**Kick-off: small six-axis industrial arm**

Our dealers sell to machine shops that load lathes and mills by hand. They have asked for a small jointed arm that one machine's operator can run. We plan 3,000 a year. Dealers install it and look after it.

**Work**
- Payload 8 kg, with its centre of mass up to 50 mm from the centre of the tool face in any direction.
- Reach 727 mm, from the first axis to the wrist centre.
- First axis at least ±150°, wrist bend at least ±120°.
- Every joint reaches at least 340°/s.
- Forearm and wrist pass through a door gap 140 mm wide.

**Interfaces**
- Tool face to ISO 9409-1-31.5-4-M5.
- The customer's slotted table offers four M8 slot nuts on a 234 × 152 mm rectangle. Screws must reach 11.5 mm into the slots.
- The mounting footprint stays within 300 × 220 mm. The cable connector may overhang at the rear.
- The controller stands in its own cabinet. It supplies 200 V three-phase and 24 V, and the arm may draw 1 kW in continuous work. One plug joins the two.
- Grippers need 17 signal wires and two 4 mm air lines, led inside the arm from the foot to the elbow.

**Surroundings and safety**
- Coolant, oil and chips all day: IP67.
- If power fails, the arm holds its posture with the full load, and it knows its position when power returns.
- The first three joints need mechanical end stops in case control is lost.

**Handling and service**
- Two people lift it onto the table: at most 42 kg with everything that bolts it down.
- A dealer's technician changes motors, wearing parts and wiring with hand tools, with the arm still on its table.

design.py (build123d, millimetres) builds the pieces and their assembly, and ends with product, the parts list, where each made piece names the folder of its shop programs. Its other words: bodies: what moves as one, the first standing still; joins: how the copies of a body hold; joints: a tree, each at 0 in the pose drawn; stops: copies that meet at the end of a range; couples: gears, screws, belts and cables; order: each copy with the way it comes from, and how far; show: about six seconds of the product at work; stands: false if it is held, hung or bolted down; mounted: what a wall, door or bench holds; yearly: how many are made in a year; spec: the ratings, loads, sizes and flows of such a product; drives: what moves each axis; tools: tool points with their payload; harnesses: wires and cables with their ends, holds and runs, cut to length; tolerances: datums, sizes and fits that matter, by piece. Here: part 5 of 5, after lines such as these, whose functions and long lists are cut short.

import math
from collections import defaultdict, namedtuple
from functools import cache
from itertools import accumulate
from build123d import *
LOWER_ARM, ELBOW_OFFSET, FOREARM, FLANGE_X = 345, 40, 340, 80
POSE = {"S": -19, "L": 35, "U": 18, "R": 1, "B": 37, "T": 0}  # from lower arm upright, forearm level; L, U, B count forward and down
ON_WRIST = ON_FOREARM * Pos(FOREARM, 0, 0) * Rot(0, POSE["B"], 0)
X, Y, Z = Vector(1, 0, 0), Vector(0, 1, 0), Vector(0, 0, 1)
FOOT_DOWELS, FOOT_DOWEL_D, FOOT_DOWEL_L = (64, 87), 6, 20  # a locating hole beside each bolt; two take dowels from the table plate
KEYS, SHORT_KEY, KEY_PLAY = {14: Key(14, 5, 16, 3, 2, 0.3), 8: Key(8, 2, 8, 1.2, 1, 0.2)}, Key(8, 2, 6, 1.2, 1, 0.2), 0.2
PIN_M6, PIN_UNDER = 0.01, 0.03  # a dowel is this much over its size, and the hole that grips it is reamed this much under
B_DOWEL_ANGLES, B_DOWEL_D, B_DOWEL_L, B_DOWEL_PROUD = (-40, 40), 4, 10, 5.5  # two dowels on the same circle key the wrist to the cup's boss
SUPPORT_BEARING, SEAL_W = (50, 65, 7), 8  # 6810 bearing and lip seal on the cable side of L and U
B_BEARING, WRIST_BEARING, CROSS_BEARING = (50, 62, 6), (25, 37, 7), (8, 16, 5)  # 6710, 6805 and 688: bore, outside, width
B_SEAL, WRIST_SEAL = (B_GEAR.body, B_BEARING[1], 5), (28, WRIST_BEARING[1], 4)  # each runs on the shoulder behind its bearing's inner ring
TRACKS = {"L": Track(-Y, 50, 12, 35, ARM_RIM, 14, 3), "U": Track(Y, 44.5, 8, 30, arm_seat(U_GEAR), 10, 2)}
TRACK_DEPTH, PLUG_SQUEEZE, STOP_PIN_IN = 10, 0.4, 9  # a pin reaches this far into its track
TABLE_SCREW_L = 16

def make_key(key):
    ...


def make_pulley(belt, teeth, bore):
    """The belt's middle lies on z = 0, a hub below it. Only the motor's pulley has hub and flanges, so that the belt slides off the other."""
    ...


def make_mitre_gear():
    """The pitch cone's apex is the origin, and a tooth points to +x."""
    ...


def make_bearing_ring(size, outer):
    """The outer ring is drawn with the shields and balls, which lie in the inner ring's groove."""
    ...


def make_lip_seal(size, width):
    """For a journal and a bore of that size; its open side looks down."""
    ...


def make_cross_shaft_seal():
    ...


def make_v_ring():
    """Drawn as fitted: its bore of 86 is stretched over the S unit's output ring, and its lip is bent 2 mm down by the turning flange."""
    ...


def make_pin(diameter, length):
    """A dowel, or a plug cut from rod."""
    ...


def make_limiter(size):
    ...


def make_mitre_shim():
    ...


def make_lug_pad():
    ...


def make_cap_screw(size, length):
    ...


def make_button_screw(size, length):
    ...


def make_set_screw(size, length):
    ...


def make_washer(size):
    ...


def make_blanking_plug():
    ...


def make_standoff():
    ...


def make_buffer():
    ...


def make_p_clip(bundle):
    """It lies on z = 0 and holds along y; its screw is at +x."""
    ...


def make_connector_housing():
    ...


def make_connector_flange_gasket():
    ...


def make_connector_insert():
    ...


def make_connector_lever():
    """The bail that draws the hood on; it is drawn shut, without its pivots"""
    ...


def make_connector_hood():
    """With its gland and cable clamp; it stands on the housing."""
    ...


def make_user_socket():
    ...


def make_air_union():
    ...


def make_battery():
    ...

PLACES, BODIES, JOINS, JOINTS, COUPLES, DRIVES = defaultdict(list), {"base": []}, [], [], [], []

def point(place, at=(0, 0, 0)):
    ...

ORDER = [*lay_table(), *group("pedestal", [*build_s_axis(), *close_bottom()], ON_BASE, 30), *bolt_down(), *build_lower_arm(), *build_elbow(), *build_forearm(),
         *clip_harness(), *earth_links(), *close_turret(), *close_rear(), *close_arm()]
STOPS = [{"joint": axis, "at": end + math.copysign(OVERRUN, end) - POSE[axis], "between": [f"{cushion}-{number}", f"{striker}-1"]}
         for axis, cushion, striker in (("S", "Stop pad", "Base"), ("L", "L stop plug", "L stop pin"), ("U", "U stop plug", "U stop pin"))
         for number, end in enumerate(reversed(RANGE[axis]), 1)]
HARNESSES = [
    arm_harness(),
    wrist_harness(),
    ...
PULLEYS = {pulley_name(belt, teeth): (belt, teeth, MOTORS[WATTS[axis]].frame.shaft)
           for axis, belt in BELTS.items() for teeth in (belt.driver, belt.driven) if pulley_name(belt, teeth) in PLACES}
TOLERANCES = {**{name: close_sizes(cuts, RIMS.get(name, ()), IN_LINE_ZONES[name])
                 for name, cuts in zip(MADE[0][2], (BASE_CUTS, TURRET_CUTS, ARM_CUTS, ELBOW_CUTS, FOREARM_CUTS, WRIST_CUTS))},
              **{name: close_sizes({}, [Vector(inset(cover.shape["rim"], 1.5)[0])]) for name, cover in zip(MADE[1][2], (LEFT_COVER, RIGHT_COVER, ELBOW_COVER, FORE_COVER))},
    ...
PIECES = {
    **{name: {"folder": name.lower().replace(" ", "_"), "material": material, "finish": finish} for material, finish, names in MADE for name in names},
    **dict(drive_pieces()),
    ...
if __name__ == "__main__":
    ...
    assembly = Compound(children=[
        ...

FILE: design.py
        *[place * make_pulley(*PULLEYS["Pulley 5M 22T x 15"]) for place in PLACES["Pulley 5M 22T x 15"]],  # Pulley 5M 22T x 15
        *[place * make_pulley(*PULLEYS["Plain pulley 5M 26T x 15"]) for place in PLACES["Plain pulley 5M 26T x 15"]],  # Plain pulley 5M 26T x 15
        *[place * make_pulley(*PULLEYS["Plain pulley 5M 32T x 15"]) for place in PLACES["Plain pulley 5M 32T x 15"]],  # Plain pulley 5M 32T x 15
        *[place * make_pulley(*PULLEYS["Pulley 3M 32T x 6"]) for place in PLACES["Pulley 3M 32T x 6"]],  # Pulley 3M 32T x 6
        *[place * make_pulley(*PULLEYS["Pulley 3M 24T x 6"]) for place in PLACES["Pulley 3M 24T x 6"]],  # Pulley 3M 24T x 6
        *[place * make_pulley(*PULLEYS["Plain pulley 3M 32T x 6"]) for place in PLACES["Plain pulley 3M 32T x 6"]],  # Plain pulley 3M 32T x 6
        *[place * make_bearing_ring(SUPPORT_BEARING, outer=True) for place in PLACES["Support bearing outer ring"]],  # Support bearing outer ring
        *[place * make_bearing_ring(SUPPORT_BEARING, outer=False) for place in PLACES["Support bearing inner ring"]],  # Support bearing inner ring
        *[place * make_bearing_ring(B_BEARING, outer=True) for place in PLACES["B bearing outer ring"]],  # B bearing outer ring
        *[place * make_bearing_ring(B_BEARING, outer=False) for place in PLACES["B bearing inner ring"]],  # B bearing inner ring
        *[place * make_bearing_ring(WRIST_BEARING, outer=True) for place in PLACES["Wrist bearing outer ring"]],  # Wrist bearing outer ring
        *[place * make_bearing_ring(WRIST_BEARING, outer=False) for place in PLACES["Wrist bearing inner ring"]],  # Wrist bearing inner ring
        *[place * make_bearing_ring(CROSS_BEARING, outer=True) for place in PLACES["Cross shaft bearing outer ring"]],  # Cross shaft bearing outer ring
        *[place * make_bearing_ring(CROSS_BEARING, outer=False) for place in PLACES["Cross shaft bearing inner ring"]],  # Cross shaft bearing inner ring
        *[place * make_mitre_gear() for place in PLACES["Mitre gear"]],  # Mitre gear
        *[place * make_mitre_shim() for place in PLACES["Mitre shim"]],  # Mitre shim
        *[place * make_blanking_plug() for place in PLACES["Blanking plug"]],  # Blanking plug
        *[place * make_standoff() for place in PLACES["Standoff"]],  # Standoff
        *[place * make_connector_housing() for place in PLACES["Connector housing"]],  # Connector housing
        *[place * make_connector_flange_gasket() for place in PLACES["Connector flange gasket"]],  # Connector flange gasket
        *[place * make_connector_insert() for place in PLACES["Connector insert"]],  # Connector insert
        *[place * make_connector_lever() for place in PLACES["Connector lever"]],  # Connector lever
        *[place * make_connector_hood() for place in PLACES["Connector hood"]],  # Connector hood
        *[place * make_user_socket() for place in PLACES["User socket"]],  # User socket
        *[place * make_air_union() for place in PLACES["Air union"]],  # Air union
        *[place * make_battery() for place in PLACES["Backup battery"]],  # Backup battery
        *[place * make_buffer() for place in PLACES["Stop buffer"]],  # Stop buffer
        *[place * make_lug_pad() for place in PLACES["Stop pad"]],  # Stop pad
        *[place * make_pin(TRACKS["L"].pin + PIN_M6, TRACKS["L"].length) for place in PLACES["L stop pin"]],  # L stop pin
        *[place * make_pin(TRACKS["U"].pin + PIN_M6, TRACKS["U"].length) for place in PLACES["U stop pin"]],  # U stop pin
        *[place * make_pin(TRACKS["L"].plug, TRACK_DEPTH) for place in PLACES["L stop plug"]],  # L stop plug
        *[place * make_pin(TRACKS["U"].plug, TRACK_DEPTH) for place in PLACES["U stop plug"]],  # U stop plug
        *[place * make_pin(FOOT_DOWEL_D, FOOT_DOWEL_L) for place in PLACES["Foot dowel"]],  # Foot dowel
        *[place * make_pin(B_DOWEL_D + PIN_M6, B_DOWEL_L) for place in PLACES["B output dowel"]],  # B output dowel
        *[place * make_key(KEYS[14]) for place in PLACES["Key 5x5x16"]],  # Key 5x5x16
        *[place * make_key(KEYS[8]) for place in PLACES["Key 2x2x8"]],  # Key 2x2x8
        *[place * make_key(SHORT_KEY) for place in PLACES["Key 2x2x6"]],  # Key 2x2x6
        *[place * make_limiter(3) for place in PLACES["Gasket limiter M3"]],  # Gasket limiter M3
        *[place * make_limiter(4) for place in PLACES["Gasket limiter M4"]],  # Gasket limiter M4
        *[place * make_v_ring() for place in PLACES["V-ring seal"]],  # V-ring seal
        *[place * make_cross_shaft_seal() for place in PLACES["Cross shaft seal"]],  # Cross shaft seal
        *[place * make_lip_seal(SUPPORT_BEARING, SEAL_W) for place in PLACES["Lip seal"]],  # Lip seal
        *[place * make_lip_seal(B_SEAL, B_SEAL[2]) for place in PLACES["B lip seal"]],  # B lip seal
        *[place * make_lip_seal(WRIST_SEAL, WRIST_SEAL[2]) for place in PLACES["Wrist lip seal"]],  # Wrist lip seal
        *[place * make_cap_screw(8, TABLE_SCREW_L) for place in PLACES["Table screw"]],  # Table screw
        *[place * make_set_screw(4, 4) for place in PLACES["Pad plug"]],  # Pad plug
        *[place * make_button_screw(3, 4) for place in PLACES["Lubricant plug"]],  # Lubricant plug
        *[place * make_button_screw(4, 8) for place in PLACES["Grease plug"]],  # Grease plug
        *[place * make_button_screw(3, 6) for place in PLACES["Button screw M3x6"]],  # Button screw M3x6
        *[place * make_button_screw(4, 8) for place in PLACES["Button screw M4x8"]],  # Button screw M4x8
        *[place * make_button_screw(4, 12) for place in PLACES["Button screw M4x12"]],  # Button screw M4x12
        *[place * make_cap_screw(3, 5) for place in PLACES["Cap screw M3x5"]],  # Cap screw M3x5
        *[place * make_cap_screw(3, 8) for place in PLACES["Cap screw M3x8"]],  # Cap screw M3x8
        *[place * make_cap_screw(3, 12) for place in PLACES["Cap screw M3x12"]],  # Cap screw M3x12
        *[place * make_cap_screw(3, 16) for place in PLACES["Cap screw M3x16"]],  # Cap screw M3x16
        *[place * make_cap_screw(4, 8) for place in PLACES["Cap screw M4x8"]],  # Cap screw M4x8
        *[place * make_cap_screw(4, 10) for place in PLACES["Cap screw M4x10"]],  # Cap screw M4x10
        *[place * make_cap_screw(4, 12) for place in PLACES["Cap screw M4x12"]],  # Cap screw M4x12
        *[place * make_cap_screw(4, 14) for place in PLACES["Cap screw M4x14"]],  # Cap screw M4x14
        *[place * make_cap_screw(4, 20) for place in PLACES["Cap screw M4x20"]],  # Cap screw M4x20
        *[place * make_cap_screw(4, 22) for place in PLACES["Cap screw M4x22"]],  # Cap screw M4x22
        *[place * make_cap_screw(5, 12) for place in PLACES["Cap screw M5x12"]],  # Cap screw M5x12
        *[place * make_cap_screw(5, 20) for place in PLACES["Cap screw M5x20"]],  # Cap screw M5x20
        *[place * make_cap_screw(6, 14) for place in PLACES["Cap screw M6x14"]],  # Cap screw M6x14
        *[place * make_cap_screw(8, 18) for place in PLACES["Cap screw M8x18"]],  # Cap screw M8x18
        *[place * make_cap_screw(10, 25) for place in PLACES["Cap screw M10x25"]],  # Cap screw M10x25
        *[place * make_p_clip(12) for place in PLACES["P-clip 12"]],  # P-clip 12
        *[place * make_p_clip(13) for place in PLACES["P-clip 13"]],  # P-clip 13
        *[place * make_p_clip(15) for place in PLACES["P-clip 15"]],  # P-clip 15
        *[place * make_set_screw(3, 3) for place in PLACES["Set screw M3x3"]],  # Set screw M3x3
        *[place * make_set_screw(3, 4) for place in PLACES["Set screw M3x4"]],  # Set screw M3x4
        *[place * make_set_screw(4, 5) for place in PLACES["Set screw M4x5"]],  # Set screw M4x5
        *[place * make_cap_screw(2.5, 12) for place in PLACES["Thread lock screw M2.5x12"]],  # Thread lock screw M2.5x12
        *[place * make_cap_screw(3, 5) for place in PLACES["Thread lock screw M3x5"]],  # Thread lock screw M3x5
        *[place * make_cap_screw(3, 12) for place in PLACES["Thread lock screw M3x12"]],  # Thread lock screw M3x12
        *[place * make_cap_screw(4, 6) for place in PLACES["Thread lock screw M4x6"]],  # Thread lock screw M4x6
        *[place * make_cap_screw(4, 8) for place in PLACES["Thread lock screw M4x8"]],  # Thread lock screw M4x8
        *[place * make_cap_screw(4, 10) for place in PLACES["Thread lock screw M4x10"]],  # Thread lock screw M4x10
        *[place * make_cap_screw(5, 12) for place in PLACES["Thread lock screw M5x12"]],  # Thread lock screw M5x12
        *[place * make_washer(4) for place in PLACES["Washer M4"]],  # Washer M4
        *[place * make_washer(10) for place in PLACES["Washer M10"]],  # Washer M10
    ])

product = {
    "name": "Six-axis industrial robot arm",
    "yearly": 3000,
    "pieces": PIECES,
    "bodies": BODIES,
    "joins": JOINS,
    "joints": JOINTS,
    "stops": STOPS,
    "couples": COUPLES,
    "drives": DRIVES,
    "tools": [{"on": "Tool flange-1", "at": point(ON_WRIST, X * FLANGE_X), "payload_kg": 8}],
    "harnesses": HARNESSES,
    "order": ORDER,
    "tolerances": TOLERANCES,
    "show": [
        {"move": {"L": 14, "U": 2, "B": -16}, "seconds": 0.8},
        {"move": {"L": -25, "U": -5, "B": 30}, "seconds": 0.9},
        {"move": {"S": 100, "T": 180}, "seconds": 1.2},
        {"move": {"L": 20, "U": -25, "B": 5}, "seconds": 0.9},
        {"move": {"S": -50, "L": -35, "U": -35, "R": 90, "B": -80, "T": -190}, "seconds": 1.5},
        {"move": {axis: 0 for axis in POSE}, "seconds": 1.2},
    ],
    "stands": False,
    "mounted": [*ORDER[0]["put"], *ORDER[1]["put"]],  # the table plate and its screws
    "spec": {"grams": 32000 + 4900, "volts": 200, "watts": 1000, "ip": 67, "mates": [["Tool flange-1", "PCD 31.5"]]},  # the robot and its table plate
}
